Hand-over note after the customer visit.

The customer packs radio-control sets and supplies them to a large toy manufacturer, who reopens the price every spring. For next year's set they need a new aircraft: a jet-shaped toy quadcopter, ready to fly. On the shelf it must read as a jet fighter, with a pointed nose, swept wings and twin fins. Children and beginners will fly it, so it will crash daily.

- Volume: 100,000 a year.
- Price aim: US$7.00 ex works with its battery, without transmitter. Because of the yearly talks, bought parts should be common sizes that more than one supplier sells.
- Size: it must fit the set's packing space of 280 × 200 × 60 mm.
- Mass: under 50 g ready to fly, so that a hit does little harm.
- Power: one 3.7 V lithium cell, charged by the customer's USB lead. That lead has a two-pole keyed connector, 2.0 mm pitch.
- Flight: 7.5 minutes of hovering on a charge, at about 9 W.
- Control: by the customer's 2.4 GHz transmitter.
- Crashes: it must survive a 100 g knock from below, from the side or from ahead. If it flies level into a flat wall, no blade may touch the wall.
- Safety: EN 71-1 and EN 62115. The cell may be reached only with a tool, and a blocked rotor must shut down by itself before it gets hot.
- Use: indoors and in calm air outdoors, always dry.
- Repair: propellers are changed by hand. The customer's service desk changes motors, without soldering.

Our own house does injection, foam and blow moulding, thermoforming, presswork, turning, milling, die cutting, painting and electronics assembly. Regular suppliers cover castings, springs, gears, motors, batteries, circuit boards and fasteners.

The designer's answer:

**What 50 g and 9 W leave to work with**

At 43 g, each rotor carries 11 g in a hover. I want about 20 g a rotor flat out, 80 / 43 = 1.9 times the weight, for climbing and catching a fall. For strength I take 0.22 N of thrust.

A 100 g landing gives:
- Motor with propeller, 2.9 g: 2.8 N, taken as 3 N.
- Cell, 10 g: 9.8 N, taken as 11 N with its leads, also from the side and from ahead.
- All that hangs under the body, about 35 g: 34 N.

**A jet outline with four holes in it**

| Choice | Taken | Rejected, and why |
|---|---|---|
| Rotor pattern | diamond: nose, tail, two wings | Two abreast in front: two 47 mm ducts need 94 mm where the pointed outline is 60 wide |
| Body | solid moulded foam, about 131 cm³ × 0.045 g/cm³ = 5.9 g | Hollow shell: two 0.8 mm ABS skins over 128 cm² of wing weigh 21 g, which takes the craft to 58 g |
| Drive | brushed coreless motor, direct | Brushless: six power switches a motor instead of one, against the price aim |
| Motor mount | one arm into each duct | Three spokes: each arm covers about 105 mm² of a 1,735 mm² duct, so 18 % instead of 6 % |

The rotors stand 46.5 mm to each side and 50 mm fore and aft of the middle. A flat wall meets foam about 19 mm before it could reach a blade.

**Propeller and motor**

Hover power falls as the propeller grows. A 35 mm propeller would need a fifth more than one of 42 mm. One of 50 mm, with the same tip gap, would run its duct into the rim of the electronics tray. So it is 42 mm, with 2.5 mm at the tips.

| | Needed, estimated | Given |
|---|---|---|
| Torque flat out | 1.0 mN m | 0.63 mN m/A × 1.7 A = 1.07 mN m |
| Speed flat out | 36,000 rpm | 55,000 × (3.7 − 1.7 × 0.7) / 3.7 = 37,300 rpm |
| Hover | 0.5 mN m at 26,000 rpm | 0.9 A, about half the full current |

The motor is a 7 × 16 mm can with its own bronze bushes. There is no reducer. Thrust goes through the can into the pod's 1 mm lid. Nose and tail turn clockwise, the wings anticlockwise, so one pair against the other gives yaw.

**One frame holds motors, board and cell**

Foam can't hold a motor true, so one moulding joins the tray, four arms and four pods. Separate arms would add joints and screws.

- Each arm is a channel, 4.2 wide and 4 high, open below for the leads. At its neck a landing gives 3 N × 16 mm = 48 N mm on about 4.4 mm³, or 11 MPa, a third of what PP yields at. At the root it is up to 3 N × 28.5 mm = 86 N mm, on a section that the plug openings cut: that stress is still to be worked out.
- Six crush ribs in each pod narrow from 7.0 to 6.8 mm towards the lid and grip the can's top 8 mm. A snap-on cap backs the can while a propeller is pressed on.
- The foam is clamped between the tray's rim and the cover. The cover's posts meet the tray after 0.4 mm of squeeze, so the screws can't crush the foam.

**The cell and its way out**

7.5 minutes at 9 W takes 1.13 Wh, or 304 mAh at 3.7 V. I take 350 mAh. A 500 mAh cell would fly longer, but weigh about 14 g; as hover power rises with mass to the power 1.5, it would need over 10 W.

The cell lies in a tub under the tray, shut by two screws. Its plug stands in the open behind, so charging needs no tool. The board holds each motor to 2 A, 8 A in all. The cell gives 25 × 0.35 = 8.75 A and the connector carries 9 A.

**Materials and processes at 100,000 a year**

| Piece | Material | Process, and what it asks |
|---|---|---|
| Body | foam (EPP) | steam moulded; parts at the wings' edges, 2° draft on the outline |
| Cover | ABS, for a stiff thin plate | injection moulded; 0.6° draft on the posts |
| Frame | PP, light and tough | injection moulded; pod bores open downward |
| Battery holder, four motor caps | PP | injection moulded; the caps' windows run out below, so no slides |
| Two propellers of each hand | PP, which bends in a crash | injection moulded, one tool for each hand |
| Flight board | FR4 | etched and routed |
| Barometer pad, two cell cushions | foam | die cut |

Bought: motors in two hands, cell, connectors, slide switch, silicone grommets and eight tapping screws.

**Board and wiring**

The board is 32 × 36 mm on four grommets, which keep vibration off the inertial sensor. One post stands 2.5 mm aside, so the board fits one way round only. Each motor has one MOSFET and a current shunt. Above 38 % duty, a blocked motor is held to 2 A and stopped after 0.2 s: 2² × 0.7 × 0.2 = 0.56 J into 0.45 g of copper, about 3 K.

Motor leads run under the arms and up through the tray to keyed plugs. The aerial is a 31 mm quarter wave under the plastic cover. Dry use lets me leave out seals.

**Assembly and repair**

1. Barometer pad, battery socket and board go into the tray from above; two screws hold the board.
2. Motors go into the pods from below. Their plugs go up to the board, and the caps snap on.
3. The foam comes down over the frame, then the cover and four screws.
4. Propellers are pressed on against the caps.
5. The filled battery holder goes on from below with two screws, and is plugged in.

For a new motor, the battery holder comes off, as it covers the way of the nose and tail plugs, and the four cover screws free the foam. The propeller is pulled off, the cap comes off with a fingernail and the motor unplugs.

**Check against the brief**

- Jet look: pointed nose, swept wings and twin fins are drawn; the customer must judge it with the grilles on.
- Size: met, 250 × 177 × 53 mm in 280 × 200 × 60 mm; the grilles may add up to 7 mm of height.
- Mass: open. The sum is 43 g without the grilles, the safety circuit and the 2 A plugs, which leaves these less than 7 g together; first parts to be weighed.
- Hover at about 9 W: to be tested, and likely to be missed with the grilles. Without them it is 2.5 A × 3.7 V = 9.3 W; at the full 50 g it would be 9 × (50 / 43)^1.5 = 11.3 W, before the grilles' drag.
- 7.5 minutes: missed by estimate. The charge suffices on paper, but I expect 6 to 7 minutes in use, and less with the grilles. Without them a 500 mAh cell would just reach it, 6 × 500 / 350 × 9 / 10.3 = 7.5 minutes, but at 10.3 W and 47 g, which leaves the grilles, the safety circuit and the 2 A plugs less than 3 g together. At the full 50 g it may give only 6 × 500 / 350 × 9 / 11.3 = 6.8 minutes: the customer must say whether time gives way, or power and mass.
- Charging lead: keyed two-pole plug at 2.0 mm, as asked; its housing's fit in the customer's lead is to be tested.
- Transmitter: to be tested.
- 100 g knock: to be tested, and repeatedly, as crashes come daily. The doubts are the arms' roots in the 0.8 mm tray wall, and the foam under the cover: 34 N on about 500 mm² is 0.07 MPa. That is why the cover is 34 wide: at 28.5 it would bear on 240 mm², and 0.14 MPa is enough to dent the foam. The extra width weighs 0.3 g.
- Flat wall: met, about 19 mm to spare.
- Cell behind a tool: met, two screws.
- Blocked rotor: missed. It rests on firmware, with no separate safety circuit, and below 2 × 0.7 / 3.7 = 38 % duty a blocked motor draws under 2 A and is never stopped. The board must get one that watches each motor's own current against its duty and opens a common switch ahead of the motors, its current and delay to be worked out, for low duty too.
- EN 71-1 and EN 62115: missed at the blades, the rest to be tested. Fingers can reach the blades from above, and at the wings' outer duct walls the blades run about 2 mm above the foam. A clip-on grille above and below each duct must keep a child's fingers out; what it costs in weight, thrust and flight time is to be worked out.
- Repair: motors met, as they unplug; the propellers' pull-off force, 20 to 40 N by estimate, to be tested.
- Common bought parts: motor and cell are common sizes, and the 2 A motor plugs must be too; second sources to be confirmed.
- Price: not costed; before release it must be, against US$7.00 and with the grilles and safety circuit. Brushed direct drive, the one-piece frame and the one-piece body serve it.

Other trade-offs: thrust margin is an estimate, and a much heavier spare cell would use it up. Flat out, the motor has 4 % of speed in hand at a full 3.7 V, and the cell sags below that: thrust is to be measured, and a stronger motor found if it falls short. The foam between tray and ducts is only about 3 mm thick; a trial moulding must show that the beads fill it. The battery leads loop through the tail rotor's wash, and the lower grille must hold them clear of the blades. The motor plugs are small for 1.7 A flat out, and must give way to plugs rated for 2 A, whose warming is to be tested. These need wider openings in the tray and beside the board, and the arms' roots, into which the openings cut, must widen by as much.

The model below still lacks the grilles, the safety circuit and the 2 A plugs with their wider openings. These hold up its release; the cell waits for the customer.

design.py (build123d, millimetres) builds the pieces and their assembly, and ends with product, the parts list, where each made piece names the folder of its shop programs. Its other words: bodies: what moves as one, the first standing still; joins: how the copies of a body hold; joints: a tree, each at 0 in the pose drawn; holds_by: the pair that keeps a setting, or hand, or load; cables: drawn only; order: each copy with the way it comes from, and how far; show: about six seconds of the product at work; yearly: how many are made in a year; spec: the ratings, loads, sizes and flows of such a product; drives: what moves each axis; balances: it walks, flies, swims or balances; tolerances: datums, sizes and fits that matter, by piece. Part 1 of 2:

FILE: design.py
"""Jet-shaped foam toy quadcopter. +x is the left wing, the nose points to -y, the feet stand on z = 0."""
import math
from functools import cache

from build123d import *


# Rotors, in a diamond: direction from the middle, distance, hand (+1 turns anticlockwise from above), blade angle
ROTOR_X, ROTOR_Y = 46.5, 50
ROTORS = {"nose": (-90, ROTOR_Y, -1, -17), "left": (0, ROTOR_X, 1, 13), "tail": (90, ROTOR_Y, -1, -22), "right": (180, ROTOR_X, 1, -21)}
CLOCKWISE, ANTICLOCKWISE = ([name for name in ROTORS if ROTORS[name][2] == hand] for hand in (-1, 1))
DUCT_D, DUCT_DRAFT, DUCT_STEP = 47, 1, 0.3  # nose and exhausts stand back from the rims by the step

# Foam body, solid; outlines are those of the left half
PARTING, FOAM_DRAFT, EDGE_R = 23, 2, 1
PLAN = [(5, -100.5, 2), (27.5, -77.5, 3), (30, -51, 6), (88.5, -9, 3), (88.5, 20, 6), (79, 30.5, 6), (36, 45, 1), (36, 47.5, 1),
        (57.5, 65, 2.5), (57.5, 88, 2.5), (14, 81, 6)]  # x, y, corner radius
CROWN_BASE, WING_UNDER = 24, 19.5
CROWN = [(0, 10), (11, 9), (23, 5.1), (34, 3.2), (50, 1.8), (70, 0.8), (94, 0.3)]  # x, rise above CROWN_BASE
BELLY = [(0, 10), (11, 9.7), (23, 7), (34, 1.6), (50, 0), (70, 0), (94, 0)]  # x, drop below WING_UNDER
DROOP = [(0, 0), (11, 0), (23, 0), (34, 0.1), (50, 1), (70, 1.9), (94, 2.1)]  # x, further drop of the wings' underside
STATIONS = [(-102, 0.38, -0.15, 0), (-84, 0.6, -0.08, 0), (-64, 0.78, 0.5, 0.2), (-40, 0.96, 1, 0.6), (-8, 1, 0.85, 1), (26, 0.97, 0.25, 0.9),
            (58, 0.7, 0, 0.1), (92, 0.45, 0, 0)]  # y, shares of the crown, the belly and the droop
NOSE = [(-68, 8, 15, 33), (-82, 10.3, 15.5, 35.3), (-96, 10.5, 16.5, 34.4), (-110, 9.6, 17.5, 33), (-124, 8.6, 18.3, 31.3), (-138, 7.1, 19.2, 29.5),
        (-146, 5.6, 20, 28), (-150.5, 4.2, 20.6, 26.6), (-153, 3, 21.3, 25.4), (-154, 1.6, 22, 24.3)]  # y, half width, keel, top
CANOPY_Y, CANOPY_Z, CANOPY_R, CANOPY_L, CANOPY_TILT = -110.5, 29.5, 7, 63, 7
EXHAUST_X = 10.7
BLENDS, BLEND_R, BLEND_ANGLE = {"nose": 7, "tail": 4.5}, 5, 50  # from so far over and under the parting, nose and exhausts round off toward their ducts
EXHAUST = [(9.5, 60), (9.3, 75), (8.6, 76), (8.3, 80), (7.6, 81), (7.3, 85), (6.7, 86), (6.3, 94), (5.2, 95.7), (0, 96)]  # radius, y
FIN_X, FIN_ROOT_T, FIN_TIP_T, FIN_TOP_R, FIN_EDGE_R = 29, 6.4, 4, 3, 0.6
FIN = [(24.5, 24.5), (49, 52.5), (59.5, 53), (69, 24.5)]  # y, z
FIN_STEP_Z, FIN_STEP = 33, 0.4  # each fin stands on a plinth
NOSE_FOOT_Y, NOSE_FOOT_L, FOOT_W = -103, 18, 7.5
MAIN_FOOT_X, MAIN_FOOT_Y, MAIN_FOOT_L = 35, 31.5, 12
BLISTER_X, BLISTER_Y, BLISTER_Z, BLISTER_D, BLISTER_ROOT_D = 37, -38, 12.5, 8, 10.5  # under each wing root
LINE_W, LINE_DEPTH = 1, 0.6
PANEL_LINES = [
    [(21, -49.5), (25.5, -51.3), (60.5, -26), (54.5, -19.5)],  # leading edge
    [(25.5, -51.3), (25.2, -38.5), (44, -22.3)],
    [(25.2, -38.5), (19.5, -38.2)],
    [(28.2, -46), (28.5, -39.5), (42, -27.7), (47.3, -32.3), (28.2, -46)],
    [(48.5, -22), (52.5, -27), (56.5, -24.5), (53, -20.5)],
    [(63.5, -12), (73, -18), (81, -12.5), (81, -3.5), (76, -0.7), (68, -0.3)],  # wing tip
    [(69.5, -12.8), (73.3, -15.2), (78, -12), (78, -4.5), (75.5, -2.8)],
    [(68, 2.8), (80, 1), (84, 2.5), (84, 8), (76, 17), (35, 29.5)],
    [(76, 17), (77, 23.5), (48.5, 34), (48.5, 25.4)],  # trailing edge
    [(73.5, 21), (58, 26.3)],
    [(34, 41.5), (78, 27), (86, 18), (86, 1), (81, -3.5)],
    [(18.5, -61.5), (20, -70), (15, -74.5)],  # strake
    [(21.5, -72.5), (16.5, -76.5)],
    [(12.8, -68), (12.8, -86.5), (14.5, -88), (19.5, -83), (19.2, -80.5), (17, -79), (12.8, -82)],
    [(33.5, 51), (54, 67)],  # tailplane
    [(33, 79.5), (49, 82.3)],
    [(36, 63), (47, 71.5)],
]
STEAM_VENTS = [(23, -75), (16.3, -82.7), (25.5, -60), (21, -28), (29.5, -25), (41.5, -31.7), (65.5, -18.5), (73.5, -7), (83.5, -7), (73.5, 10.5), (26, 23), (42.5, 33),
               (18.5, 29.5)]
NOSE_VENTS = [(0, -83), (0, -102), (0, -126), (0, -147)]
PIP_D, PIP_H, PIP_PITCH = 0.7, 0.3, 1.2  # foam swells into the holes of the mould's steam vents: seven on the wings, four on the nose
POCKET_GAP, POCKET_DRAFT = 0.3, 1.5  # round the frame
HATCH_W, HATCH_L, HATCH_R = 25, 42, 3  # opening under the cover
SQUEEZE = 0.4  # of the foam under the cover

# Top cover
COVER_W, COVER_L, COVER_R, COVER_T, COVER_TOP, COVER_ARCH, COVER_GAP = 34, 49, 4.5, 1, 34.1, 50, 0.4  # bears on about 500 mm2 of foam
SCREW_X, SCREW_Y, WELL_D = 10.7, 21.2, 3
COVER_SCREWS = [(sx * SCREW_X, sy * SCREW_Y) for sx in (-1, 1) for sy in (-1, 1)]
POST_D, POST_FLOOR = 4.9, 1.2

# Tapping screws 1.4: pan heads for the cover and the battery holder, washer heads for the board
SCREW_D, SCREW_L, SCREW_HEAD_D, SCREW_HEAD_H = 1.4, 6, 2.7, 1.15
BOARD_SCREW_L, SCREW_FLANGE_D, SCREW_FLANGE_T, SCREW_PITCH = 5, 4.8, 0.4, 0.63
PILOT_D, CLEAR_D, BOSS_D, TIP_ROOM, LEAD_IN = 1.12, 1.8, 3.4, 0.6, 0.3

# Frame: a tray with four arms and pods
WALL, DRAFT = 1, 0.6
TRAY_W, TRAY_L, TRAY_R, TRAY_WALL, TRAY_BOTTOM, TRAY_TOP = 36, 44, 4, 0.8, 14.5, PARTING
TRAY_WINDOWS = [(0, 3.5, 16, 10), (-4, -8, 8, 9)]  # x, y, width, length
TRAY_FLOOR = TRAY_BOTTOM + TRAY_WALL
RIM_W, RIM_T = 1.1, 1.4  # a flange that takes the arms' pull and seats the foam
KEY_AT, KEY_D = (18.5, -22), 9  # a lobe on that flange: the frame enters the foam one way round only
ARM_W, ARM_H, ARM_WEB, TAB_W = 4.2, 4, 1.3, 8.2
ARM_KNEE, ARM_NECK, ARM_BROW, ARM_GUSSET, ARM_ROOT = 8.5, 16, 18.5, 24, 29  # from the rotor's axis
ARM_LOW, ARM_BEND_R = 16.5, 6
GROOVE_FROM, GROOVE_W, GROOVE_DEPTH = 6.5, 1.2, 0.4  # along the arm's back, up to its neck
NIB_L, NIB_H = 2.5, 2.5  # on each arm, against the duct's wall
KEEPERS, KEEPER_D, KEEPER_GAP = (7, 15), 1.2, 1.1  # ribs with pointed ends, between which the two leads are pressed up into the arm
PLUG_WAY_W, PLUG_WAY_L = 5.2, 4  # at each arm a motor's plug passes straight up through the tray, beside the board
POD_D, POD_TOP, POD_BOTTOM, POD_EYE = 9.1, 22, 7.2, 3
POD_BORE, GRIP_D, GRIP_RIB = 7.1, 6.8, 0.6  # under the lid; the sharp crests of six drafted ribs crush on the top 8 of a 7 mm motor can
POD_RIB_D, POD_RIB_AT, POD_HOLE_D, POD_HOLE_DEPTH = 3, 3.8, 1.4, 4
SLIT_W, SLIT_H = 1, 6.5  # lets the pod give
LUG_W, LUG_OUT, LUG_H = 2.2, 0.7, 3  # on each side of a pod, flat on top and ramped underneath

# Motor cap: a cup on four feet, whose two loops snap over the pod's lugs
CAP_BOTTOM, CAP_WALL, CAP_PLAY, LEG_GAP = 2.5, 0.9, 0.2, 2
CAP_EYE, CAP_SLOT = 4, 2  # the leads' way
LOOP_W, LOOP_T, LOOP_BAR, LOOP_GAP = 4.6, 0.8, 1.6, 0.1

# Coreless motor 7 x 16, from its front face
MOTOR_D, MOTOR_L, MOTOR_Z, SHAFT_D, SHAFT_OUT = 7, 16, POD_TOP - WALL, 1, 6
CAN_T, TUBE_D, TUBE_L, BUSH_D, BUSH_L, BUSH_PROUD = 0.3, 2.3, 11.8, 1.8, 1.5, 0.5
MAGNET_D, MAGNET_L, COIL_D, COIL_T, COIL_L, COMMUTATOR_D, END_T, AIR_GAP = 4.9, 9.8, 6.1, 0.45, 11.7, 1.8, 1.2, 0.4
CAP_FLOOR, CAP_RIM = MOTOR_Z - MOTOR_L - CAP_PLAY, POD_BOTTOM - 2 * CAP_PLAY

# Propeller, from the underside of its hub
PROP_D, HUB_D, HUB_H, HUB_Z, BLADE_Z = 42, 3.8, 6.6, POD_TOP + 0.7, 4.5
HUB_DIMPLE_D = 1.4
HUB_BORE, HUB_GRIP, HUB_GUIDE = SHAFT_D - 0.05, 1.6, SHAFT_D + 0.04  # pressed on the end of the 1 mm shaft only: on and off with about 30 N
HUB_BORE_BAND = 0.03  # either way, as moulded: the widest bore still grips
BLADE_T, BLADE_EDGE, BLADE_CAMBER = 0.9, 0.5, 0.04
BLADE = [(1.2, 2.6, 32), (2.5, 3.3, 31.5), (4, 4.4, 31), (8, 5.9, 26), (12, 6.5, 21), (15.5, 6.2, 17), (18, 5.4, 15), (19.6, 4.2, 14), (20.5, 2.8, 13),
         (PROP_D / 2, 1, 13)]  # radius, width in plan, pitch angle

# Flight board on four grommets
BOARD_W, BOARD_L, BOARD_R, BOARD_T, BOARD_Z = 32, 36, 5, 0.8, 19.7
BOARD_NOTCH_W, BOARD_NOTCH_DEPTH, BOARD_NOTCH_R = 5.5, 2.5, 1  # lets a wing motor's plug pass
MOUNT_X, MOUNT_Y, MOUNT_D = 8, 15, 4
MOUNT_KEY = 2.5  # one post stands aside, so that the board goes in one way round only
BOARD_SCREWS, BOARD_PINS = [(MOUNT_X, -MOUNT_Y), (-MOUNT_X, MOUNT_Y)], [(MOUNT_X, MOUNT_Y), (-MOUNT_X - MOUNT_KEY, -MOUNT_Y)]
GROMMET_D, GROMMET_LIP, GROMMET_SQUEEZE, SPIGOT_D = 5.5, 1.3, 0.2, 2.8  # the squeeze is that of each lip
GROMMET_SEAT, SPIGOT_TOP = BOARD_Z - GROMMET_LIP + GROMMET_SQUEEZE, BOARD_Z + BOARD_T + GROMMET_LIP - GROMMET_SQUEEZE
SIDE_X, SIDE_Y = 14, 9.5  # switch and lamps stand under the board, either side of the cell
SWITCH_AT, LAMPS, LAMP_WINDOW_D = (-SIDE_X, SIDE_Y), [(SIDE_X, -SIDE_Y), (-SIDE_X, -SIDE_Y)], 3.5
AERIAL_AT, BARO_AT = (-10.5, -10), (5.5, -6.5)
PAD_W, PAD_R, PAD_T, PAD_FENCE_T, PAD_FENCE_H = 6, 1, 4, 0.8, 2
# Motor connector: pitch, length, width, height, height when mated, pins' offset from the middle, hole
MOTOR_PLUG = (1.25, 4.25, 3.2, 4.2, 5.5, -0.45, 0.5)  # Molex PicoBlade; 0.9 A in a hover, and the board holds each motor to 2 A
PLUG_GRIP = 0.02
MOTOR_WIRE, POWER_WIRE, WIRE_BEND_R, LEAD_RISE_X, LEAD_RISE_Y = 0.6, 1.3, 2, 11, 18.5  # 28 AWG and 24 AWG

POWER_PITCH, POWER_W, POWER_T, POWER_WALL, POWER_KEY, POWER_HOLE = 2, 5.6, 3.6, 0.5, 0.8, 1.1
POWER_SOCKET_L, POWER_DEPTH, POWER_GRIP_L, POWER_RIB_PITCH = 6, 5, 12, 2
# The socket lies on edge in a sump of the tray, mouth aft: the plug's grip stands in the open behind the holder
POWER_GAP = 0.4  # between that grip and the tray's underside
POWER_X, POWER_MOUTH, POWER_Z, POWER_BEND_R, LEAD_SLOT = 14.5, 19.2, TRAY_BOTTOM - POWER_GAP - POWER_W / 2, 3 * POWER_WIRE, 1.8
POWER_PADS = [(POWER_X, POWER_MOUTH - POWER_SOCKET_L - POWER_BEND_R - n * POWER_PITCH) for n in (0, 1)]  # where its leads enter the board, plus first
SUMP_FROM, SUMP_GRIP = POWER_PADS[1][1] - LEAD_SLOT / 2, 0.1  # the drafted seat is so much narrower than the socket at its floor

# Power switch
SLIDE_SWITCH_L = 8.5  # body length along the travel
SLIDE_SWITCH_W = 3.7  # body width
SLIDE_SWITCH_H = 3.5  # body height, along the lever
SLIDE_SWITCH_TURN = 0  # 0: lever up from the board, 90: lever level with the board
SLIDE_SWITCH_MID = 1.75  # height of the body's middle above the board
SLIDE_SWITCH_LEVER = 5  # how far the lever stands out
SLIDE_SWITCH_LEVER_X = 2  # lever size along the travel
SLIDE_SWITCH_LEVER_Y = 1.5  # lever size across
SLIDE_SWITCH_TRAVEL = 2  # travel from one position to the next
SLIDE_SWITCH_WAYS = 2  # positions
SLIDE_SWITCH_PINS = [[-2.5, 0], [0, 0], [2.5, 0]]  # pins' places on the board, x and y
SLIDE_SWITCH_PEGS = []  # x of the frame's solder legs, if it has them
SLIDE_SWITCH_PIN = 0.6  # pin width
SWITCH_HOLE = 0.9

# Cell 752038, 40 long with its protection board, shut in a holder that two screws fix under the tray
CELL_W, CELL_L, CELL_T, CELL_HEAD, CELL_GAP, CELL_SWELL = 20, 40, 7.5, 4, 0.8, 1
CUSHION_W, CUSHION_L, CUSHION_T, CUSHION_PITCH = 14, 4, 1.5, 25
HOLDER_WALL, HOLDER_R = 0.9, 1.5
HOLDER_W, HOLDER_L = CELL_W + 2 * (CELL_GAP + HOLDER_WALL), CELL_L + 2 * (CELL_GAP + HOLDER_WALL)
CELL_Z = TRAY_BOTTOM - CELL_SWELL - CELL_T
EAR_X, EAR_Y, EAR_D, PILOT_L, PILOT_PLAY, PILOT_LEAD = 14, 17.5, 5.6, 3, 0.1, 0.5  # each ear goes over a boss of the tray, and finds it from 1 aside
HOLDER_SCREWS, EAR_SEAT = [(EAR_X, -EAR_Y), (-EAR_X, EAR_Y)], TRAY_BOTTOM - PILOT_L
CORD_X, CORD_Z, CORD_GAP = -6.5, 11.5, 1.1  # a tongue of the tray clamps the cell's leads in a notch of the holder
CORD_W, CORD_LOOP_R = 2 * POWER_WIRE + 0.2, 8

UP, DOWN = (Align.CENTER, Align.CENTER, Align.MIN), (Align.CENTER, Align.CENTER, Align.MAX)


def tan(degrees):
    return math.tan(math.radians(degrees))


def both_sides(points):
    """A half outline and its mirror image, as one loop."""
    return [*points, *[(-x, v) for x, v in reversed(points) if x]]


def across(points):
    """A row of (x, value) from the middle outward, as one row from tip to tip."""
    return [*[(-x, v) for x, v in reversed(points) if x], *points]


def rotor_place(name):
    """On a rotor's axis at the floor, +x along its arm toward the middle."""
    way, reach = ROTORS[name][:2]
    return Rot(0, 0, way) * Pos(reach, 0, 0) * Rot(0, 0, 180)


def lead_rise(name):
    """From the middle to where a motor's leads rise into the foam's opening, along its arm."""
    return LEAD_RISE_Y if ROTORS[name][0] % 180 else LEAD_RISE_X


def board_edge(name):
    """From the middle to the board's edge, along an arm."""
    return BOARD_L / 2 if ROTORS[name][0] % 180 else BOARD_W / 2 - BOARD_NOTCH_DEPTH


def socket_place(name):
    """A motor's socket on top of the board, its pins across the arm."""
    return Rot(0, 0, ROTORS[name][0]) * Pos(lead_rise(name) - 2 * WIRE_BEND_R + MOTOR_PLUG[5], 0, BOARD_Z + BOARD_T) * Rot(0, 0, 90)


PODS = [rotor_place(name) for name in ROTORS]
SWITCH_PLACE = Pos(*SWITCH_AT, BOARD_Z) * Rot(0, 0, 90) * Rot(180, 0, 0)
POWER_PLACE = Pos(POWER_X, POWER_MOUTH, POWER_Z) * Rot(-90, 0, 0)


def plug_pins():
    """The two pins of a motor's connector, plus first."""
    return [Pos(side * MOTOR_PLUG[0] / 2, MOTOR_PLUG[5]) for side in (-1, 1)]


# ---------------------------------------------------------------- foam body

@cache
def wing_loft():
    """The crowned top and the belly over the whole span."""
    spans = [float(x) for x, _ in across(CROWN)]
    with BuildPart() as wing:
        for y, crown, belly, droop in STATIONS:
            with BuildSketch(Plane.XZ.offset(-y)):
                with BuildLine():
                    top = Edge.make_spline([Vector(x, CROWN_BASE + crown * rise) for x, rise in across(CROWN)], parameters=spans)
                    drops = [(x, belly * drop + droop * more) for (x, drop), (_, more) in zip(BELLY, DROOP)]
                    under = Edge.make_spline([Vector(x, WING_UNDER - drop) for x, drop in across(drops)], parameters=spans)
                    add([top, under])
                    Line(top @ 0, under @ 0)
                    Line(top @ 1, under @ 1)
                make_face()
        loft()
    return wing.part


def ducts():
    """The room of the four ducts, narrowest at the parting."""
    r, flare = DUCT_D / 2, PARTING * tan(DUCT_DRAFT)
    with BuildPart() as duct:
        with BuildSketch(Plane.XZ):
            Polygon((0, 0), (r + flare, 0), (r, PARTING), (r + flare, 2 * PARTING), (0, 2 * PARTING), align=None)
        revolve(axis=Axis.Z)
    return [place * duct.part for place in PODS]


def wing_slab():
    """Wings, strakes and tailplanes: the drafted plan between crown and belly, with rounded edges."""
    with BuildPart() as slab:
        with BuildSketch(Plane.XY.offset(PARTING)) as plan:
            Polygon(both_sides([(x, y) for x, y, _ in PLAN]), align=None)
            for x, y, radius in PLAN:
                fillet([v for v in plan.vertices() if math.dist((abs(v.X), v.Y), (x, y)) < 0.01], radius)
        extrude(plan.sketch, 15, taper=FOAM_DRAFT)
        extrude(plan.sketch, -15, taper=FOAM_DRAFT)
        add(wing_loft(), mode=Mode.INTERSECT)
        add(ducts(), mode=Mode.SUBTRACT)
        fillet([edge for face in slab.faces().sort_by(SortBy.AREA)[-2:] for edge in face.edges()], EDGE_R)
    return slab.part


def panel_lines():
    """The room of the recessed lines on both sides."""
    with BuildPart() as lines:
        with BuildSketch(Plane.XY.offset(PARTING)):
            for line in PANEL_LINES:
                for a, b in zip(line, line[1:]):
                    SlotCenterPoint(((a[0] + b[0]) / 2, (a[1] + b[1]) / 2), b, LINE_W)
            mirror(about=Plane.YZ)
        extrude(amount=15)
        add(Pos(0, 0, -LINE_DEPTH) * wing_loft(), mode=Mode.SUBTRACT)
    return lines.part


def pips():
    """Where the foam's skin meets each hole of the mould's steam vents."""
    rosette = [Pos(0, 0), *PolarLocations(PIP_PITCH, 6, 30).local_locations]
    square = GridLocations(PIP_PITCH, PIP_PITCH, 2, 2).local_locations
    spots = []
    for skin, places, holes in ((wing_loft(), across(STEAM_VENTS), rosette), (fuselage(), NOSE_VENTS, square)):
        for place in places:
            for hole in holes:
                hits = skin.find_intersection_points(Axis(hole.position + place, (0, 0, 1)))
                spots.append(max((point for point, _ in hits), key=lambda point: point.Z))
    return spots


def nose():
    """A loft of full, rounded sections that are widest at the parting."""
    with BuildPart() as part:
        for y, half, keel, top in NOSE:
            with BuildSketch(Plane.XZ.offset(-y)):
                with BuildLine():
                    for high in (top - PARTING, keel - PARTING):
                        Bezier(*both_sides([(half, PARTING), (0.95 * half, PARTING + 0.9 * high), (0.45 * half, PARTING + 1.06 * high)]))
                make_face()
        loft()
    return part.part


def canopy():
    with BuildPart() as part:
        with BuildSketch():
            Ellipse(CANOPY_R, CANOPY_L / 2)
            split(bisect_by=Plane.YZ)
        revolve(axis=Axis.Y)
    return Pos(0, CANOPY_Y, CANOPY_Z) * Rot(CANOPY_TILT, 0, 0) * Rot(0, 90, 0) * part.part


def exhaust():
    with BuildPart() as part:
        with BuildSketch():
            Polygon([(0, EXHAUST[0][1]), *EXHAUST], align=None)
        revolve(axis=Axis.Y)
    return part.part


def fin():
    root, tip, half = FIN[0][1], FIN[2][1], FIN_ROOT_T / 2
    with BuildPart() as part:
        with BuildSketch(Plane.YZ) as side:
            Polygon(FIN, align=None)
            fillet(side.vertices().sort_by(Axis.Y)[-2:], FIN_TOP_R)
        extrude(amount=FIN_ROOT_T, both=True)
        with BuildSketch(Plane.XZ):
            Polygon(both_sides([(half, root), (half - FIN_STEP, FIN_STEP_Z), (half - 2 * FIN_STEP, FIN_STEP_Z), (FIN_TIP_T / 2, tip + 1)]), align=None)
        extrude(amount=-FIN[-1][0], mode=Mode.INTERSECT)
        flanks = part.faces().sort_by(SortBy.AREA)[-2:]
        fillet([edge for face in flanks for edge in face.edges() if edge.center().Z > FIN_STEP_Z + 1], FIN_EDGE_R)
    return part.part


def foot(length):
    """A stub that is rounded like a wheel."""
    with BuildPart() as part:
        with BuildSketch(Plane.YZ) as side:
            Polygon(both_sides([(0.42 * length, 0), (0.55 * length, PARTING - 1)]), align=None)
            fillet(side.vertices().group_by(Axis.Y)[0], 0.38 * length)
        extrude(amount=FOOT_W, both=True)
        with BuildSketch(Plane.XZ):
            Polygon(both_sides([(0.4 * FOOT_W, -1), (0.55 * FOOT_W, PARTING)]), align=None)
        extrude(amount=length, both=True, mode=Mode.INTERSECT)
        flanks = part.faces().sort_by(SortBy.AREA)[-2:]
        fillet([edge for face in flanks for edge in face.edges() if edge.center().Z < PARTING - 2], EDGE_R)
    return part.part


def blister():
    with BuildPart() as part:
        Cone(BLISTER_D / 2, BLISTER_ROOT_D / 2, PARTING - 1 - BLISTER_Z, align=UP)
        fillet(part.edges().sort_by(Axis.Z)[0], BLISTER_D / 4)
    return part.part


def arch(top, length):
    """What lies under an arch across the cover whose crown is at the height top."""
    return Pos(0, 0, top - COVER_ARCH) * Rot(90, 0, 0) * Cylinder(COVER_ARCH, length, mode=Mode.PRIVATE)


def frame_pocket():
    """From below: room for the tray and its key, and a slot to each duct for an arm."""
    grow = RIM_W + POCKET_GAP
    with BuildPart() as pocket:
        with BuildSketch(Plane.XY.offset(TRAY_TOP)):
            RectangleRounded(TRAY_W + 2 * grow, TRAY_L + 2 * grow, TRAY_R + grow)
            Rectangle(2 * ROTOR_X - DUCT_D + 6, TAB_W + 2 * POCKET_GAP)
            Rectangle(TAB_W + 2 * POCKET_GAP, 2 * ROTOR_Y - DUCT_D + 6)
            with Locations(KEY_AT):
                Circle(KEY_D / 2 + POCKET_GAP)
        extrude(amount=-16, taper=-POCKET_DRAFT)
    return pocket.part


def cover_pocket():
    """From above: the cover's recess, and the opening for its posts and the leads."""
    with BuildPart() as pocket:
        with BuildSketch(Plane.XY.offset(COVER_TOP + 2)):
            RectangleRounded(COVER_W + 2 * COVER_GAP, COVER_L + 2 * COVER_GAP, COVER_R + COVER_GAP)
        extrude(amount=-8, taper=POCKET_DRAFT)
        add(arch(COVER_TOP - COVER_T + SQUEEZE, 2 * COVER_L), mode=Mode.SUBTRACT)
        with BuildSketch(Plane.XY.offset(TRAY_TOP)):
            RectangleRounded(HATCH_W, HATCH_L, HATCH_R)
        extrude(amount=12, taper=-POCKET_DRAFT)
        with Locations(*[(x, y, TRAY_TOP) for x, y in COVER_SCREWS]):
            Cone(POST_D / 2 + POCKET_GAP, POST_D / 2 + POCKET_GAP + 12 * tan(DUCT_DRAFT), 12, align=UP)
    return pocket.part


def bell_mouth(start):
    """The room of a duct that opens out, start above and below the parting."""
    r = DUCT_D / 2 + DUCT_STEP
    with BuildPart() as room:
        with BuildSketch(Plane.XZ):
            with BuildLine():
                wall = Line((r, 0), (r + start * tan(DUCT_DRAFT), start))
                bend = JernArc(wall @ 1, wall % 1, BLEND_R, -BLEND_ANGLE)
                ramp = Line(bend @ 1, bend @ 1 + (bend % 1) * 2 * BLEND_R)
                Polyline(ramp @ 1, (0, (ramp @ 1).Y), (0, 0))
                mirror(about=Plane.XZ)
            make_face()
        revolve(axis=Axis.Z)
    return room.part


@cache
def fuselage():
    """Nose, canopy and exhausts, which end at the nose duct and the tail duct."""
    with BuildPart() as part:
        add(nose())
        add(canopy())
        with Locations((EXHAUST_X, 0, PARTING), (-EXHAUST_X, 0, PARTING)):
            add(exhaust())
        for name, start in BLENDS.items():
            add(rotor_place(name) * Pos(0, 0, PARTING) * bell_mouth(start), mode=Mode.SUBTRACT)
    return part.part


def make_body():
    with BuildPart() as body:
        add(wing_slab())
        add(fuselage())
        with Locations((FIN_X, 0), (-FIN_X, 0)):
            add(fin())
        with Locations((0, NOSE_FOOT_Y)):
            add(foot(NOSE_FOOT_L))
        with Locations((MAIN_FOOT_X, MAIN_FOOT_Y), (-MAIN_FOOT_X, MAIN_FOOT_Y)):
            add(foot(MAIN_FOOT_L))
        with Locations((BLISTER_X, BLISTER_Y, BLISTER_Z), (-BLISTER_X, BLISTER_Y, BLISTER_Z)):
            add(blister())
        add(frame_pocket(), mode=Mode.SUBTRACT)
        add(cover_pocket(), mode=Mode.SUBTRACT)
        add(panel_lines(), mode=Mode.SUBTRACT)
        with Locations(*pips()), Locations((0, 0, PIP_H)):
            Cylinder(PIP_D / 2, 8 * PIP_H, align=DOWN)
    return body.part


# ---------------------------------------------------------------- cover

def make_cover():
    with BuildPart() as cover:
        with BuildSketch(Plane.XY.offset(TRAY_TOP)):
            RectangleRounded(COVER_W, COVER_L, COVER_R)
        extrude(amount=COVER_TOP)
        add(arch(COVER_TOP - COVER_T, 2 * COVER_L), mode=Mode.SUBTRACT)
        high = COVER_TOP - TRAY_TOP
        with Locations(*[(x, y, TRAY_TOP) for x, y in COVER_SCREWS]):
            Cone(POST_D / 2, POST_D / 2 + high * tan(DRAFT), high, align=UP)
        add(arch(COVER_TOP, 2 * COVER_L), mode=Mode.INTERSECT)
        fillet(cover.faces().sort_by(Axis.Z)[-1].edges(), COVER_T / 3)
        chamfer(cover.edges().group_by(Axis.Z)[0], LEAD_IN)
        with Locations(*[(x, y, TRAY_TOP + POST_FLOOR) for x, y in COVER_SCREWS]):
            Cone(WELL_D / 2, WELL_D / 2 + high * tan(DRAFT), high, align=UP, mode=Mode.SUBTRACT)
            Cylinder(CLEAR_D / 2, POST_FLOOR, align=DOWN, mode=Mode.SUBTRACT)
    return cover.part


# ---------------------------------------------------------------- frame

def under_arm(drop, width, start=-POD_D, end=ARM_ROOT + 2):
    """All that lies more than drop below the top of an arm, which bends down from the tray to its pod."""
    with BuildPart() as under:
        with BuildSketch(Plane.XZ) as side:
            Polygon((start, -5), (end, -5), (end, TRAY_TOP - drop), (ARM_BROW, TRAY_TOP - drop), (ARM_KNEE, ARM_LOW - drop), (start, ARM_LOW - drop), align=None)
            fillet(side.vertices().filter_by_position(Axis.X, ARM_KNEE, ARM_BROW), ARM_BEND_R)
        extrude(amount=width / 2, both=True)
    return under.part


def arm_prism(inset, start, end, taper):
    """An arm's plan, wide at the tray and slim at the pod, drawn in by inset and carried down with draft."""
    neck, tab = ARM_W / 2 - inset, TAB_W / 2 - inset
    half = [(start, neck), (ARM_NECK + inset / 2, neck), (ARM_BROW + inset / 2, tab), (end, tab)]
    with BuildPart() as prism:
        with BuildSketch(Plane.XY.offset(TRAY_TOP)):
            Polygon([*[(x, -y) for x, y in half], *reversed(half)], align=None)
        extrude(amount=-TRAY_TOP, taper=taper)
    return prism.part


def keeper(x):
    """A rib in the arm's channel, x from the rotor's axis; its pointed end leads the wires in from below."""
    foot = ARM_LOW - ARM_H + max(x - ARM_KNEE, 0) * (TRAY_TOP - ARM_LOW) / (ARM_BROW - ARM_KNEE)
    return turned((0, foot), (KEEPER_D / 4, foot), (KEEPER_D / 2, foot + KEEPER_D), (KEEPER_D / 2, TRAY_TOP), (0, TRAY_TOP))


def arm_channel():
    """The leads' way, open from below all along: a slit in the pod, the underside of the arm, and a slot in the tray's wall."""
    with BuildPart() as channel:
        add(arm_prism(WALL + 0.1, POD_BORE / 4, ARM_ROOT + 1, -DRAFT))
        add(under_arm(ARM_WEB, 2 * TAB_W), mode=Mode.INTERSECT)
        for x in KEEPERS:
            with Locations((x, 0)), GridLocations(0, KEEPER_GAP + KEEPER_D, 1, 2):
                add(keeper(x), mode=Mode.SUBTRACT)
    return channel.part


def arm_groove():
    with BuildPart() as groove:
        with BuildSketch():
            SlotCenterPoint(((GROOVE_FROM + ARM_NECK) / 2, 0), (GROOVE_FROM, 0), GROOVE_W)
        extrude(amount=TRAY_TOP + 1)
        add(under_arm(GROOVE_DEPTH, TAB_W), mode=Mode.SUBTRACT)
    return groove.part


def pod_bore():
    """The motor is pressed in from below, between the ribs, and stops under the pod's lid, which takes the thrust."""
    r, eye, mouth = POD_BORE / 2, POD_EYE / 2, POD_BOTTOM + LEAD_IN
    wide = r + (MOTOR_Z - mouth) * tan(DRAFT)
    with BuildPart() as bore:
        add(turned((0, POD_BOTTOM), (wide + LEAD_IN / 2, POD_BOTTOM), (wide, mouth), (r, MOTOR_Z), (eye + LEAD_IN / 2, MOTOR_Z), (eye, POD_TOP), (0, POD_TOP)))
        with BuildSketch(Plane.XY.offset(MOTOR_Z)), PolarLocations(GRIP_D / 2 + GRIP_RIB, 6, 30):
            RegularPolygon(GRIP_RIB, 6)
        extrude(amount=POD_BOTTOM - MOTOR_Z, taper=DRAFT, mode=Mode.SUBTRACT)
    return bore.part


def pod_holes():
    """The room in the tops of the four ribs."""
    with BuildPart() as holes:
        with Locations((0, 0, POD_TOP)), PolarLocations(POD_RIB_AT, 4, 45):
            Cone(POD_HOLE_D / 2 - POD_HOLE_DEPTH * tan(DRAFT), POD_HOLE_D / 2, POD_HOLE_DEPTH, align=DOWN)
    return holes.part


def drafted(diameter, z):
    """The radius at the height z of a round of the pod or its cap, which has that diameter where the arm meets it."""
    return diameter / 2 - abs(z - ARM_LOW) * tan(DRAFT)


def waisted(diameter):
    """An upright round of the pod."""
    return turned((0, POD_BOTTOM), *[(drafted(diameter, z), z) for z in (POD_BOTTOM, ARM_LOW, POD_TOP)], (0, POD_TOP))


def pod_slit():
    with BuildPart() as slit:
        with BuildSketch(Plane.YZ) as side:
            Polygon(both_sides([(SLIT_W / 2 + LEAD_IN, POD_BOTTOM), (SLIT_W / 2, POD_BOTTOM + SLIT_H)]), align=None)
            fillet(side.vertices().group_by(Axis.Y)[-1], 0.4 * SLIT_W)
        extrude(amount=-POD_D)
    return slit.part


def pod_lugs():
    root, tip = POD_D / 2 - WALL / 2, POD_D / 2 + LUG_OUT
    with BuildPart() as lugs:
        with BuildSketch(Plane.XY.offset(ARM_LOW)):
            Rectangle(LUG_W, 2 * tip)
        extrude(amount=-LUG_H, taper=DRAFT)
        with BuildSketch(Plane.YZ):
            Polygon(both_sides([(root, ARM_LOW - LUG_H), (tip, ARM_LOW - LUG_H / 4), (tip, ARM_LOW)]), align=None)
        extrude(amount=LUG_W, both=True, mode=Mode.INTERSECT)
    return lugs.part


def arm_and_pod():
    with BuildPart() as arm:
        add(arm_prism(0, POD_RIB_AT, ARM_ROOT, DRAFT))
        add(under_arm(0, 2 * TAB_W), mode=Mode.INTERSECT)
        add(under_arm(ARM_H, 2 * TAB_W, end=ARM_GUSSET), mode=Mode.SUBTRACT)
        with BuildSketch(Plane.XZ):  # the flanges deepen into gussets at the tray
            Polygon((ARM_GUSSET, 0), (ARM_ROOT, 0), (ARM_ROOT, TRAY_FLOOR), (ARM_GUSSET, TRAY_TOP - ARM_H), align=None)
        extrude(amount=TAB_W, both=True, mode=Mode.SUBTRACT)
        add(arm_groove(), mode=Mode.SUBTRACT)
        with BuildSketch(Plane.XZ):
            wall = DUCT_D / 2 - POCKET_GAP
            Polygon((wall - NIB_L, TRAY_TOP), (wall, TRAY_TOP), (wall, TRAY_TOP + NIB_H), (wall - WALL, TRAY_TOP + NIB_H), align=None)
        extrude(amount=ARM_WEB / 2, both=True)
        add(waisted(POD_D))
        with PolarLocations(POD_RIB_AT, 4, 45):
            add(waisted(POD_RIB_D), rotation=(0, 0, 180))
        add(pod_lugs())
        add(pod_bore(), mode=Mode.SUBTRACT)
        add(pod_holes(), mode=Mode.SUBTRACT)
        add(pod_slit(), mode=Mode.SUBTRACT)
    return arm.part


def tray_room():
    """The inside of the tray, less the cover's screw bosses."""
    deep = TRAY_TOP - TRAY_FLOOR
    with BuildPart() as room:
        with BuildSketch(Plane.XY.offset(TRAY_TOP)):
            RectangleRounded(TRAY_W - 2 * TRAY_WALL, TRAY_L - 2 * TRAY_WALL, TRAY_R - TRAY_WALL)
        extrude(amount=-deep, taper=DRAFT)
        fillet(room.edges().group_by(Axis.Z)[0], TRAY_WALL / 2)
        with Locations(*[(x, y, TRAY_TOP) for x, y in COVER_SCREWS]):
            Cone(BOSS_D / 2 + deep * tan(DRAFT), BOSS_D / 2, deep, align=DOWN, mode=Mode.SUBTRACT)
    return room.part


def pilot_holes():
    """For the four cover screws and in the four board posts, each with a lead-in."""
    with BuildPart() as holes:
        for places, top, inside in ((COVER_SCREWS, TRAY_TOP, SCREW_L - POST_FLOOR), (BOARD_SCREWS + BOARD_PINS, SPIGOT_TOP, BOARD_SCREW_L)):
            deep = inside + TIP_ROOM
            with Locations(*[(x, y, top) for x, y in places]):
                Cone(PILOT_D / 2 - deep * tan(DRAFT), PILOT_D / 2, deep, align=DOWN)
                Cone(PILOT_D / 2 - 0.1, PILOT_D / 2 + LEAD_IN, LEAD_IN + 0.1, align=DOWN)
    return holes.part


def board_post():
    """A grommet sits on four ribs; the spigot runs through it, so that the screw's flange tightens on plastic."""
    high = SPIGOT_TOP - TRAY_FLOOR
    with BuildPart() as post:
        with Locations((0, 0, TRAY_FLOOR)):
            Cone(SPIGOT_D / 2 + high * tan(DRAFT), SPIGOT_D / 2, high, align=UP)
        chamfer(post.edges().sort_by(Axis.Z)[-1], LEAD_IN / 2)
        with BuildSketch(Plane.XY.offset(GROMMET_SEAT)):
            with PolarLocations(0, 2, 45, 180):
                Rectangle(SCREW_FLANGE_D, TRAY_WALL)
        extrude(amount=TRAY_FLOOR - GROMMET_SEAT, taper=-DRAFT)
    return post.part


def sump_room():
    """The battery socket's seat, a slot between the two ribs that back it, and the room in which its leads turn upward."""
    back, width, floor = POWER_MOUTH - POWER_SOCKET_L, POWER_T - SUMP_GRIP, POWER_Z - POWER_W / 2
    with BuildPart() as room:
        for start, end, wide in ((back, POWER_MOUTH, width), (back - 2 * TRAY_WALL, back + TRAY_WALL, LEAD_SLOT), (SUMP_FROM, back - TRAY_WALL, width)):
            with BuildSketch(Plane.XY.offset(floor)), Locations((POWER_X, (start + end) / 2)):
                Rectangle(wide, end - start)
            extrude(amount=TRAY_FLOOR + WALL - floor, taper=-DRAFT)
    return room.part


def sump():
    """The socket is pressed in from above; the lips of a slot in the rear wall take the plug's pull."""
    bottom = POWER_Z - POWER_W / 2 - TRAY_WALL
    with BuildPart() as part:
        with BuildSketch(Plane.XY.offset(TRAY_BOTTOM)), Locations((POWER_X, (SUMP_FROM + POWER_MOUTH) / 2)):
            RectangleRounded(POWER_T + 2 * TRAY_WALL, POWER_MOUTH - SUMP_FROM + 2 * TRAY_WALL, TRAY_WALL)
        extrude(amount=bottom - TRAY_BOTTOM, taper=DRAFT)
        fillet(part.edges().group_by(Axis.Z)[0], 0.75 * TRAY_WALL)
        with BuildSketch(Plane.XZ.offset(-POWER_MOUTH)):
            half, top = POWER_T / 2 - POWER_WALL + PILOT_PLAY, POWER_Z + POWER_W / 2 - POWER_WALL + 2 * PILOT_PLAY
            with Locations((POWER_X, 0)):
                Polygon(both_sides([(half + (top - bottom) * tan(DRAFT), bottom), (half, top)]), align=None)
        extrude(amount=-TRAY_WALL, mode=Mode.SUBTRACT)
    return part.part


def holder_boss():
    """Hangs under the tray: the pilot for an ear of the battery holder, and the thread of its screw."""
    r, hole = BOSS_D / 2, PILOT_D / 2
    return turned((hole + LEAD_IN / 2, EAR_SEAT), (r - PILOT_LEAD, EAR_SEAT), (r, EAR_SEAT + 1.5 * PILOT_LEAD), (r, TRAY_BOTTOM), (hole, TRAY_BOTTOM), (hole, EAR_SEAT + LEAD_IN))


def make_frame():
    deep = TRAY_TOP - TRAY_BOTTOM
    with BuildPart() as frame:
        with BuildSketch(Plane.XY.offset(TRAY_TOP)):
            RectangleRounded(TRAY_W, TRAY_L, TRAY_R)
        extrude(amount=-deep, taper=DRAFT)
        with BuildSketch(Plane.XY.offset(TRAY_TOP)):
            RectangleRounded(TRAY_W + 2 * RIM_W, TRAY_L + 2 * RIM_W, TRAY_R + RIM_W)
            with Locations(KEY_AT):
                Circle(KEY_D / 2)
        extrude(amount=-RIM_T, taper=DRAFT)
        with Locations(*[(x, y, TRAY_TOP) for x, y in COVER_SCREWS]):
            Cone(BOSS_D / 2 - deep * tan(DRAFT), BOSS_D / 2, deep, align=DOWN)
        with Locations(*PODS):
            add(arm_and_pod())
            add(arm_channel(), mode=Mode.SUBTRACT)
        add(tray_room(), mode=Mode.SUBTRACT)
        add(sump())
        add(sump_room(), mode=Mode.SUBTRACT)
        with Locations(*HOLDER_SCREWS):
            add(holder_boss())
        with Locations((CORD_X, (HOLDER_L - HOLDER_WALL) / 2, TRAY_BOTTOM)):  # the cord grip's tongue, which also keys the holder
            Box(CORD_W - 2 * PILOT_PLAY, HOLDER_WALL, TRAY_BOTTOM - CORD_Z - CORD_GAP / 2, align=DOWN)
        with Locations(*[Rot(0, 0, ROTORS[name][0]) * Pos(board_edge(name) + PLUG_WAY_L / 2, 0, TRAY_BOTTOM) for name in ROTORS]):
            Box(PLUG_WAY_L, PLUG_WAY_W, TRAY_TOP - TRAY_BOTTOM, align=UP, mode=Mode.SUBTRACT)
        with Locations(*BOARD_SCREWS, *BOARD_PINS):
            add(board_post())
        add(pilot_holes(), mode=Mode.SUBTRACT)
        with BuildSketch(Plane.XY.offset(TRAY_FLOOR)):  # a fence round the barometer's pad
            with Locations(BARO_AT):
                RectangleRounded(PAD_W + 2 * PAD_FENCE_T, PAD_W + 2 * PAD_FENCE_T, PAD_R + PAD_FENCE_T)
                RectangleRounded(PAD_W, PAD_W, PAD_R, mode=Mode.SUBTRACT)
        extrude(amount=PAD_FENCE_H)
        with BuildSketch(Plane.XY.offset(TRAY_BOTTOM)):  # windows in the floor
            with Locations(SWITCH_AT):
                RectangleRounded(SLIDE_SWITCH_W + 0.6, SLIDE_SWITCH_L + 0.6, LEAD_IN)
            for x, y, width, length in TRAY_WINDOWS:
                with Locations((x, y)):
                    RectangleRounded(width, length, TRAY_R / 2)
            with Locations(*LAMPS):
                Circle(LAMP_WINDOW_D / 2)
            with Locations(*HOLDER_SCREWS):
                Circle(PILOT_D / 2)
        extrude(amount=TRAY_WALL, mode=Mode.SUBTRACT)
    return frame.part


# ---------------------------------------------------------------- motor cap

def cap_room():
    """The inside of the cup, and all that lies above it between the loops."""
    r, top = MOTOR_D / 2 + PILOT_PLAY / 2, ARM_LOW + LOOP_BAR
    face = POD_D / 2 + LOOP_GAP
    with BuildPart() as room:
        add(turned((0, CAP_FLOOR), (r, CAP_FLOOR), (r, CAP_RIM - LEAD_IN), (r + LEAD_IN, CAP_RIM), (0, CAP_RIM)))
        with BuildSketch(Plane.YZ):
            Polygon(both_sides([(drafted(2 * face, CAP_RIM), CAP_RIM), (face, ARM_LOW), (face, top - 2 * LEAD_IN), (face + LEAD_IN, top)]), align=None)
        extrude(amount=POD_D, both=True)
    return room.part


def make_motor_cap():
    """The can stands on its floor when a propeller is pressed on. A fingernail lifts each loop off its lug."""
    under, top, r = CAP_FLOOR - CAP_WALL, ARM_LOW + LOOP_BAR, MOTOR_D / 2
    window = LUG_W / 2 + LOOP_GAP
    with BuildPart() as cap:
        with BuildSketch(Plane.XY.offset(top)):
            RectangleRounded(LOOP_W, POD_D + 2 * (LOOP_GAP + LOOP_T), LEAD_IN)
        extrude(amount=under - top, taper=DRAFT)
        with BuildSketch(Plane.XZ):  # the loops' windows are open downward
            Polygon(both_sides([(window + (ARM_LOW - under) * tan(DRAFT), under), (window, ARM_LOW)]), align=None)
        extrude(amount=POD_D, both=True, mode=Mode.SUBTRACT)
        with Locations((0, 0, CAP_BOTTOM)):
            Cone(drafted(POD_D, CAP_BOTTOM), drafted(POD_D, CAP_RIM), CAP_RIM - CAP_BOTTOM, align=UP)
            with PolarLocations(POD_RIB_AT, 4, 45):
                Cone(POD_RIB_D / 2 - LEAD_IN, drafted(POD_RIB_D, CAP_RIM), CAP_RIM - CAP_BOTTOM, align=UP)
            Cylinder(r, under - CAP_BOTTOM, align=UP, mode=Mode.SUBTRACT)
            with PolarLocations(0, 2, 0, 180):
                Box(2 * POD_D, LEG_GAP, under - CAP_BOTTOM, align=UP, mode=Mode.SUBTRACT)
        add(cap_room(), mode=Mode.SUBTRACT)
        with BuildSketch(Plane.XY.offset(under)):
            Circle(CAP_EYE / 2)
            Rectangle(POD_D, CAP_SLOT, align=(Align.MIN, Align.CENTER))
        extrude(amount=CAP_RIM - under, mode=Mode.SUBTRACT)
    return cap.part


# ---------------------------------------------------------------- battery holder

def holder_room():
    """The cell's room, the notch for its leads, and the seats of the two ears."""
    seat = BOSS_D / 2 + PILOT_PLAY
    with BuildPart() as room:
        with BuildSketch(Plane.XY.offset(TRAY_BOTTOM)):
            RectangleRounded(HOLDER_W - 2 * HOLDER_WALL, HOLDER_L - 2 * HOLDER_WALL, HOLDER_R - HOLDER_WALL)
        extrude(amount=CELL_Z - TRAY_BOTTOM, taper=DRAFT)
        fillet(room.edges().group_by(Axis.Z)[0], HOLDER_WALL / 2)
        with BuildSketch(Plane.XZ.offset(-HOLDER_L / 2)) as notch:
            with Locations((CORD_X, 0)):
                Polygon(both_sides([(CORD_W / 2, CORD_Z - CORD_GAP / 2), (CORD_W / 2 + LEAD_IN, TRAY_BOTTOM)]), align=None)
            fillet(notch.vertices().group_by(Axis.Y)[0], LEAD_IN)
        extrude(amount=2 * HOLDER_WALL, both=True)
        with Locations(*HOLDER_SCREWS):
            add(turned((0, EAR_SEAT), (seat, EAR_SEAT), (seat, TRAY_BOTTOM - 1.5 * PILOT_LEAD), (seat + PILOT_LEAD, TRAY_BOTTOM), (0, TRAY_BOTTOM)))
    return room.part


def make_holder():
    """A closed tub; the tray's floor is its lid."""
    with BuildPart() as holder:
        with BuildSketch(Plane.XY.offset(TRAY_BOTTOM)):
            RectangleRounded(HOLDER_W, HOLDER_L, HOLDER_R)
        extrude(amount=CELL_Z - HOLDER_WALL - TRAY_BOTTOM, taper=DRAFT)
        fillet(holder.edges().group_by(Axis.Z)[0], 1.5 * HOLDER_WALL)
        with BuildSketch(Plane.XY.offset(TRAY_BOTTOM)):
            for x, y in HOLDER_SCREWS:
                SlotCenterPoint((x / 2, y), (x, y), EAR_D)
        extrude(amount=EAR_SEAT - POST_FLOOR - TRAY_BOTTOM, taper=DRAFT)
        add(holder_room(), mode=Mode.SUBTRACT)
        with Locations(*[(x, y, EAR_SEAT) for x, y in HOLDER_SCREWS]):
            Cylinder(CLEAR_D / 2, POST_FLOOR, align=DOWN, mode=Mode.SUBTRACT)
    return holder.part


# ---------------------------------------------------------------- propellers

def blade_line(width, angle, hand, lift, swell=0):
    """Trailing edge, middle and leading edge (y, z) of a blade's camber line, raised by lift, and by swell more in the middle."""
    rise = width / 2 * tan(angle)
    return [(-hand * width / 2, BLADE_Z - rise + lift), (0, BLADE_Z + BLADE_CAMBER * width + lift + swell), (hand * width / 2, BLADE_Z + rise + lift)]


def propeller(hand):
    with BuildPart() as blade:
        for radius, width, angle in BLADE:
            swell = (BLADE_T - BLADE_EDGE) / 2 * min(1, width / HUB_D)
            with BuildSketch(Plane.YZ.offset(radius)):
                with BuildLine():
                    back = ThreePointArc(*blade_line(width, angle, hand, BLADE_EDGE / 2, swell))
                    face = ThreePointArc(*blade_line(width, angle, hand, -BLADE_EDGE / 2, -swell))
                    Line(back @ 0, face @ 0)
                    Line(back @ 1, face @ 1)
                make_face()
        loft()
    r, band = HUB_D / 2, 1.4
    with BuildPart() as prop:
        with BuildSketch(Plane.XZ):
            Polygon((0, 0), (r - 0.3, 0), (r, BLADE_Z - band), (r, BLADE_Z + band), (r - 0.05, HUB_H), (0, HUB_H), align=None)
        revolve(axis=Axis.Z)
        fillet(prop.edges().sort_by(Axis.Z)[-1], 0.4)
        with PolarLocations(0, 2):
            add(blade.part)
        bore, guide, deep = HUB_BORE / 2, HUB_GUIDE / 2, MOTOR_Z + SHAFT_OUT - HUB_Z  # the shaft bottoms; the gap over the pod outlasts the cap's play
        add(turned((0, 0), (guide + LEAD_IN, 0), (guide, LEAD_IN), (guide, deep - HUB_GRIP - LEAD_IN), (bore, deep - HUB_GRIP), (bore, deep), (0, deep)), mode=Mode.SUBTRACT)
        with Locations((0, 0, HUB_H)):
            Hole(HUB_DIMPLE_D / 2, 1)
    return prop.part


def make_propeller_a():
    """Clockwise from above: nose and tail."""
    return propeller(-1)


def make_propeller_b():
    """Anticlockwise from above: the wings."""
    return propeller(1)


# ---------------------------------------------------------------- board and pads

def board_outline():
    with BuildSketch() as outline:
        RectangleRounded(BOARD_W, BOARD_L, BOARD_R)
        with GridLocations(BOARD_W, 0, 2, 1):
            RectangleRounded(2 * BOARD_NOTCH_DEPTH, BOARD_NOTCH_W, BOARD_NOTCH_R, mode=Mode.SUBTRACT)
    return outline.sketch


def make_board():
    with BuildPart() as board:
        with BuildSketch():
            add(board_outline())
            with Locations(*BOARD_SCREWS, *BOARD_PINS):
                Circle(MOUNT_D / 2, mode=Mode.SUBTRACT)
            pins = [(socket_place(name) * pin, MOTOR_PLUG[6]) for name in ROTORS for pin in plug_pins()]
            pins += [(Pos(*pad), POWER_HOLE) for pad in POWER_PADS]
            pins += [(SWITCH_PLACE * Pos(x, y), SWITCH_HOLE) for x, y in SLIDE_SWITCH_PINS]
            pins += [(Pos(*AERIAL_AT), MOTOR_WIRE)]
            for place, hole in pins:
                with Locations((place.position.X, place.position.Y)):
                    Circle(hole / 2, mode=Mode.SUBTRACT)
        extrude(amount=BOARD_T)
    return board.part


def make_barometer_pad():
    """Open-cell foam that presses on the barometer's port and keeps the rotor wash off it."""
    with BuildPart() as pad:
        with BuildSketch():
            RectangleRounded(PAD_W, PAD_W, PAD_R)
        extrude(amount=PAD_T)
    return pad.part


def make_cell_cushion():
    """Self-adhesive foam that the tray's floor squeezes by a third: it keeps the cell from rattling and lets it swell."""
    with BuildPart() as cushion:
        with BuildSketch():
            RectangleRounded(CUSHION_W, CUSHION_L, PAD_R)
        extrude(amount=CUSHION_T)
    return cushion.part


# ---------------------------------------------------------------- bought parts

def turned(*profile):
    """A round part from its half section (radius, z)."""
    with BuildPart() as part:
        with BuildSketch(Plane.XZ):
            Polygon(*profile, align=None)
        revolve(axis=Axis.Z)
    return part.part


def ring(outer, inner, top, length):
    return turned((inner / 2, top - length), (outer / 2, top - length), (outer / 2, top), (inner / 2, top))


def make_motor_can():
    """The drawn shell with its central bearing tube."""
    r, tube, bore = MOTOR_D / 2, TUBE_D / 2, BUSH_D / 2
    return turned((bore, -TUBE_L), (tube, -TUBE_L), (tube, -CAN_T), (r - CAN_T, -CAN_T), (r - CAN_T, -MOTOR_L), (r, -MOTOR_L), (r, -CAN_T / 2), (r - CAN_T / 2, 0),
                  (tube, 0), (tube, BUSH_PROUD), (bore, BUSH_PROUD))


def make_motor_magnet():
    return ring(MAGNET_D, TUBE_D, MAGNET_L - TUBE_L, MAGNET_L)

def make_motor_bush():
    return ring(BUSH_D, SHAFT_D + 0.04, 0, BUSH_L)


def make_motor_end_cap():
    """Closes the shell, carries the two brushes and backs the shaft's end."""
    with BuildPart() as cap:
        with Locations((0, 0, -MOTOR_L)):
            Cylinder(MOTOR_D / 2 - CAN_T, END_T, align=UP)
        with Locations((0, 0, END_T - MOTOR_L)):
            Hole(SHAFT_D / 2 + 0.1, END_T / 3)
            with PolarLocations(COMMUTATOR_D / 2 + 0.2, 2):
                Box(0.3, 2 * COMMUTATOR_D, END_T, align=UP)
    return cap.part


def make_motor_shaft():
    r, end = SHAFT_D / 2, END_T - MOTOR_L - END_T / 4
    return turned((0, end), (r, end), (r, SHAFT_OUT - 0.1), (r - 0.1, SHAFT_OUT), (0, SHAFT_OUT))


def make_motor_coil():
    """The hollow winding on its disc and commutator."""
    r, disc = COIL_D / 2, -TUBE_L - AIR_GAP
    rim, end = disc - 2 * COIL_T, END_T - MOTOR_L + AIR_GAP / 2
    return turned((SHAFT_D / 2, end), (COMMUTATOR_D / 2, end), (COMMUTATOR_D / 2, rim), (r, rim), (r, rim + COIL_L), (r - COIL_T, rim + COIL_L), (r - COIL_T, disc),
                  (SHAFT_D / 2, disc))


def tapping_screw(length, flange_t=0):
    r, head, top = SCREW_D / 2, SCREW_HEAD_D / 2, flange_t / 2 + SCREW_HEAD_H
    with BuildPart() as screw:
        add(turned((0, -length), (0.15, -length), (r, 1.1 - length), (r, 0), (head, 0), (head, top - 0.5), (head - 0.4, top), (0, top)))
        if flange_t:
            Cylinder(SCREW_FLANGE_D / 2, flange_t, align=UP)
        with Locations((0, 0, top)), PolarLocations(0, 2, 0, 180):
            Box(1.5, 0.35, 0.7, align=DOWN, mode=Mode.SUBTRACT)
    return screw.part


def make_cover_screw():
    return tapping_screw(SCREW_L)


def make_holder_screw():
    return tapping_screw(SCREW_L)


def make_board_screw():
    return tapping_screw(BOARD_SCREW_L, SCREW_FLANGE_T)


def make_grommet():
    bore, neck, lip, top = SPIGOT_D / 2, MOUNT_D / 2, GROMMET_D / 2, BOARD_T + GROMMET_LIP
    return turned((bore, -GROMMET_LIP), (lip, -GROMMET_LIP), (lip, 0), (neck, 0), (neck, BOARD_T), (lip, BOARD_T), (lip, top), (bore, top))


def plug_nose(gap):
    """The part of a motor's plug that enters its socket, with the rib that keys it; gap larger all round."""
    _, length, width, height, *_ = MOTOR_PLUG
    with BuildPart() as part:
        with BuildSketch(Plane.XY.offset(1)):
            Rectangle(length - 1 + 2 * gap, width - 1 + 2 * gap)
            Rectangle(1 + 2 * gap, width / 2, align=(Align.CENTER, Align.MIN))
        extrude(amount=height - 1)
    return part.part


def make_motor_socket():
    _, length, width, height, _, _, hole = MOTOR_PLUG
    with BuildPart() as part:
        Box(length, width, height, align=UP)
        add(plug_nose(0), mode=Mode.SUBTRACT)
        with Locations(*plug_pins()):
            Cylinder(hole / 2 - 0.05, BOARD_T + 0.8, align=DOWN)
    return part.part


def make_motor_plug():
    _, length, width, height, mated, *_ = MOTOR_PLUG
    with BuildPart() as part:
        with Locations((0, 0, height)):
            Box(length, width, mated - height, align=UP)
        add(plug_nose(PLUG_GRIP))
    return part.part


def power_nose(gap):
    """The part of the battery plug that enters its socket, whose mouth is at z = 0; two bevelled corners key it."""
    with BuildPart() as part:
        with BuildSketch(Plane.XY.offset(-POWER_DEPTH)) as section:
            Rectangle(POWER_T - 2 * (POWER_WALL - gap), POWER_W - 2 * (POWER_WALL - gap))
            chamfer(section.vertices().group_by(Axis.Y)[-1], POWER_KEY)
        extrude(amount=POWER_DEPTH + WALL)
    return part.part


def make_battery_socket():
    with BuildPart() as part:
        Box(POWER_T, POWER_W, POWER_SOCKET_L, align=DOWN)
        add(power_nose(0), mode=Mode.SUBTRACT)
    return part.part


def make_battery_plug():
    with BuildPart() as part:
        add(power_nose(PLUG_GRIP))
        chamfer(part.faces().sort_by(Axis.Z)[0].edges(), LEAD_IN)
        with Locations((0, 0, WALL)):
            Box(POWER_T, POWER_W, POWER_GRIP_L, align=UP)
        with Locations(*[(0, 0, WALL + POWER_GRIP_L - n * POWER_RIB_PITCH) for n in range(4)]):
            Box(POWER_T + 2 * POWER_WALL, POWER_W, POWER_RIB_PITCH / 2, align=DOWN)
    return part.part


def make_slide_switch_body():
    run = SLIDE_SWITCH_TRAVEL * (SLIDE_SWITCH_WAYS - 1)
    with BuildPart() as body:
        with Locations(Location((0, 0, SLIDE_SWITCH_MID), (SLIDE_SWITCH_TURN, 0, 0))):
            Box(SLIDE_SWITCH_L - 0.4, SLIDE_SWITCH_W - 0.4, SLIDE_SWITCH_H)  # base
            with Locations((0, 0, 0.4)):
                Box(SLIDE_SWITCH_L, SLIDE_SWITCH_W, SLIDE_SWITCH_H - 0.8)  # steel frame folded round it
            with Locations((0, 0, SLIDE_SWITCH_H / 2)):
                Box(SLIDE_SWITCH_LEVER_X + run + 0.2, SLIDE_SWITCH_LEVER_Y + 0.2, 2, mode=Mode.SUBTRACT)
        with Locations(*[(x, y, -1.2) for x, y in SLIDE_SWITCH_PINS]):
            Box(SLIDE_SWITCH_PIN, 0.4, 4)
        for x in SLIDE_SWITCH_PEGS:
            with Locations((x, 0, -1)):
                Box(0.3, 1.1, 4)
    return body.part


def make_slide_switch_lever():
    with BuildPart() as lever:  # drawn at the -x end of its travel
        with Locations(Location((-SLIDE_SWITCH_TRAVEL * (SLIDE_SWITCH_WAYS - 1) / 2, 0, SLIDE_SWITCH_MID), (SLIDE_SWITCH_TURN, 0, 0))):
            with Locations((0, 0, SLIDE_SWITCH_H / 2 - 0.95)):
                Box(SLIDE_SWITCH_LEVER_X, SLIDE_SWITCH_LEVER_Y, SLIDE_SWITCH_LEVER + 0.95, align=(Align.CENTER, Align.CENTER, Align.MIN))
    return lever.part


def make_cell():
    with BuildPart() as cell:
        with Locations((0, -CELL_HEAD / 2)):
            Box(CELL_W, CELL_L - CELL_HEAD, CELL_T, align=UP)
        fillet(cell.edges().filter_by(Axis.Y), 1.5)
    return cell.part
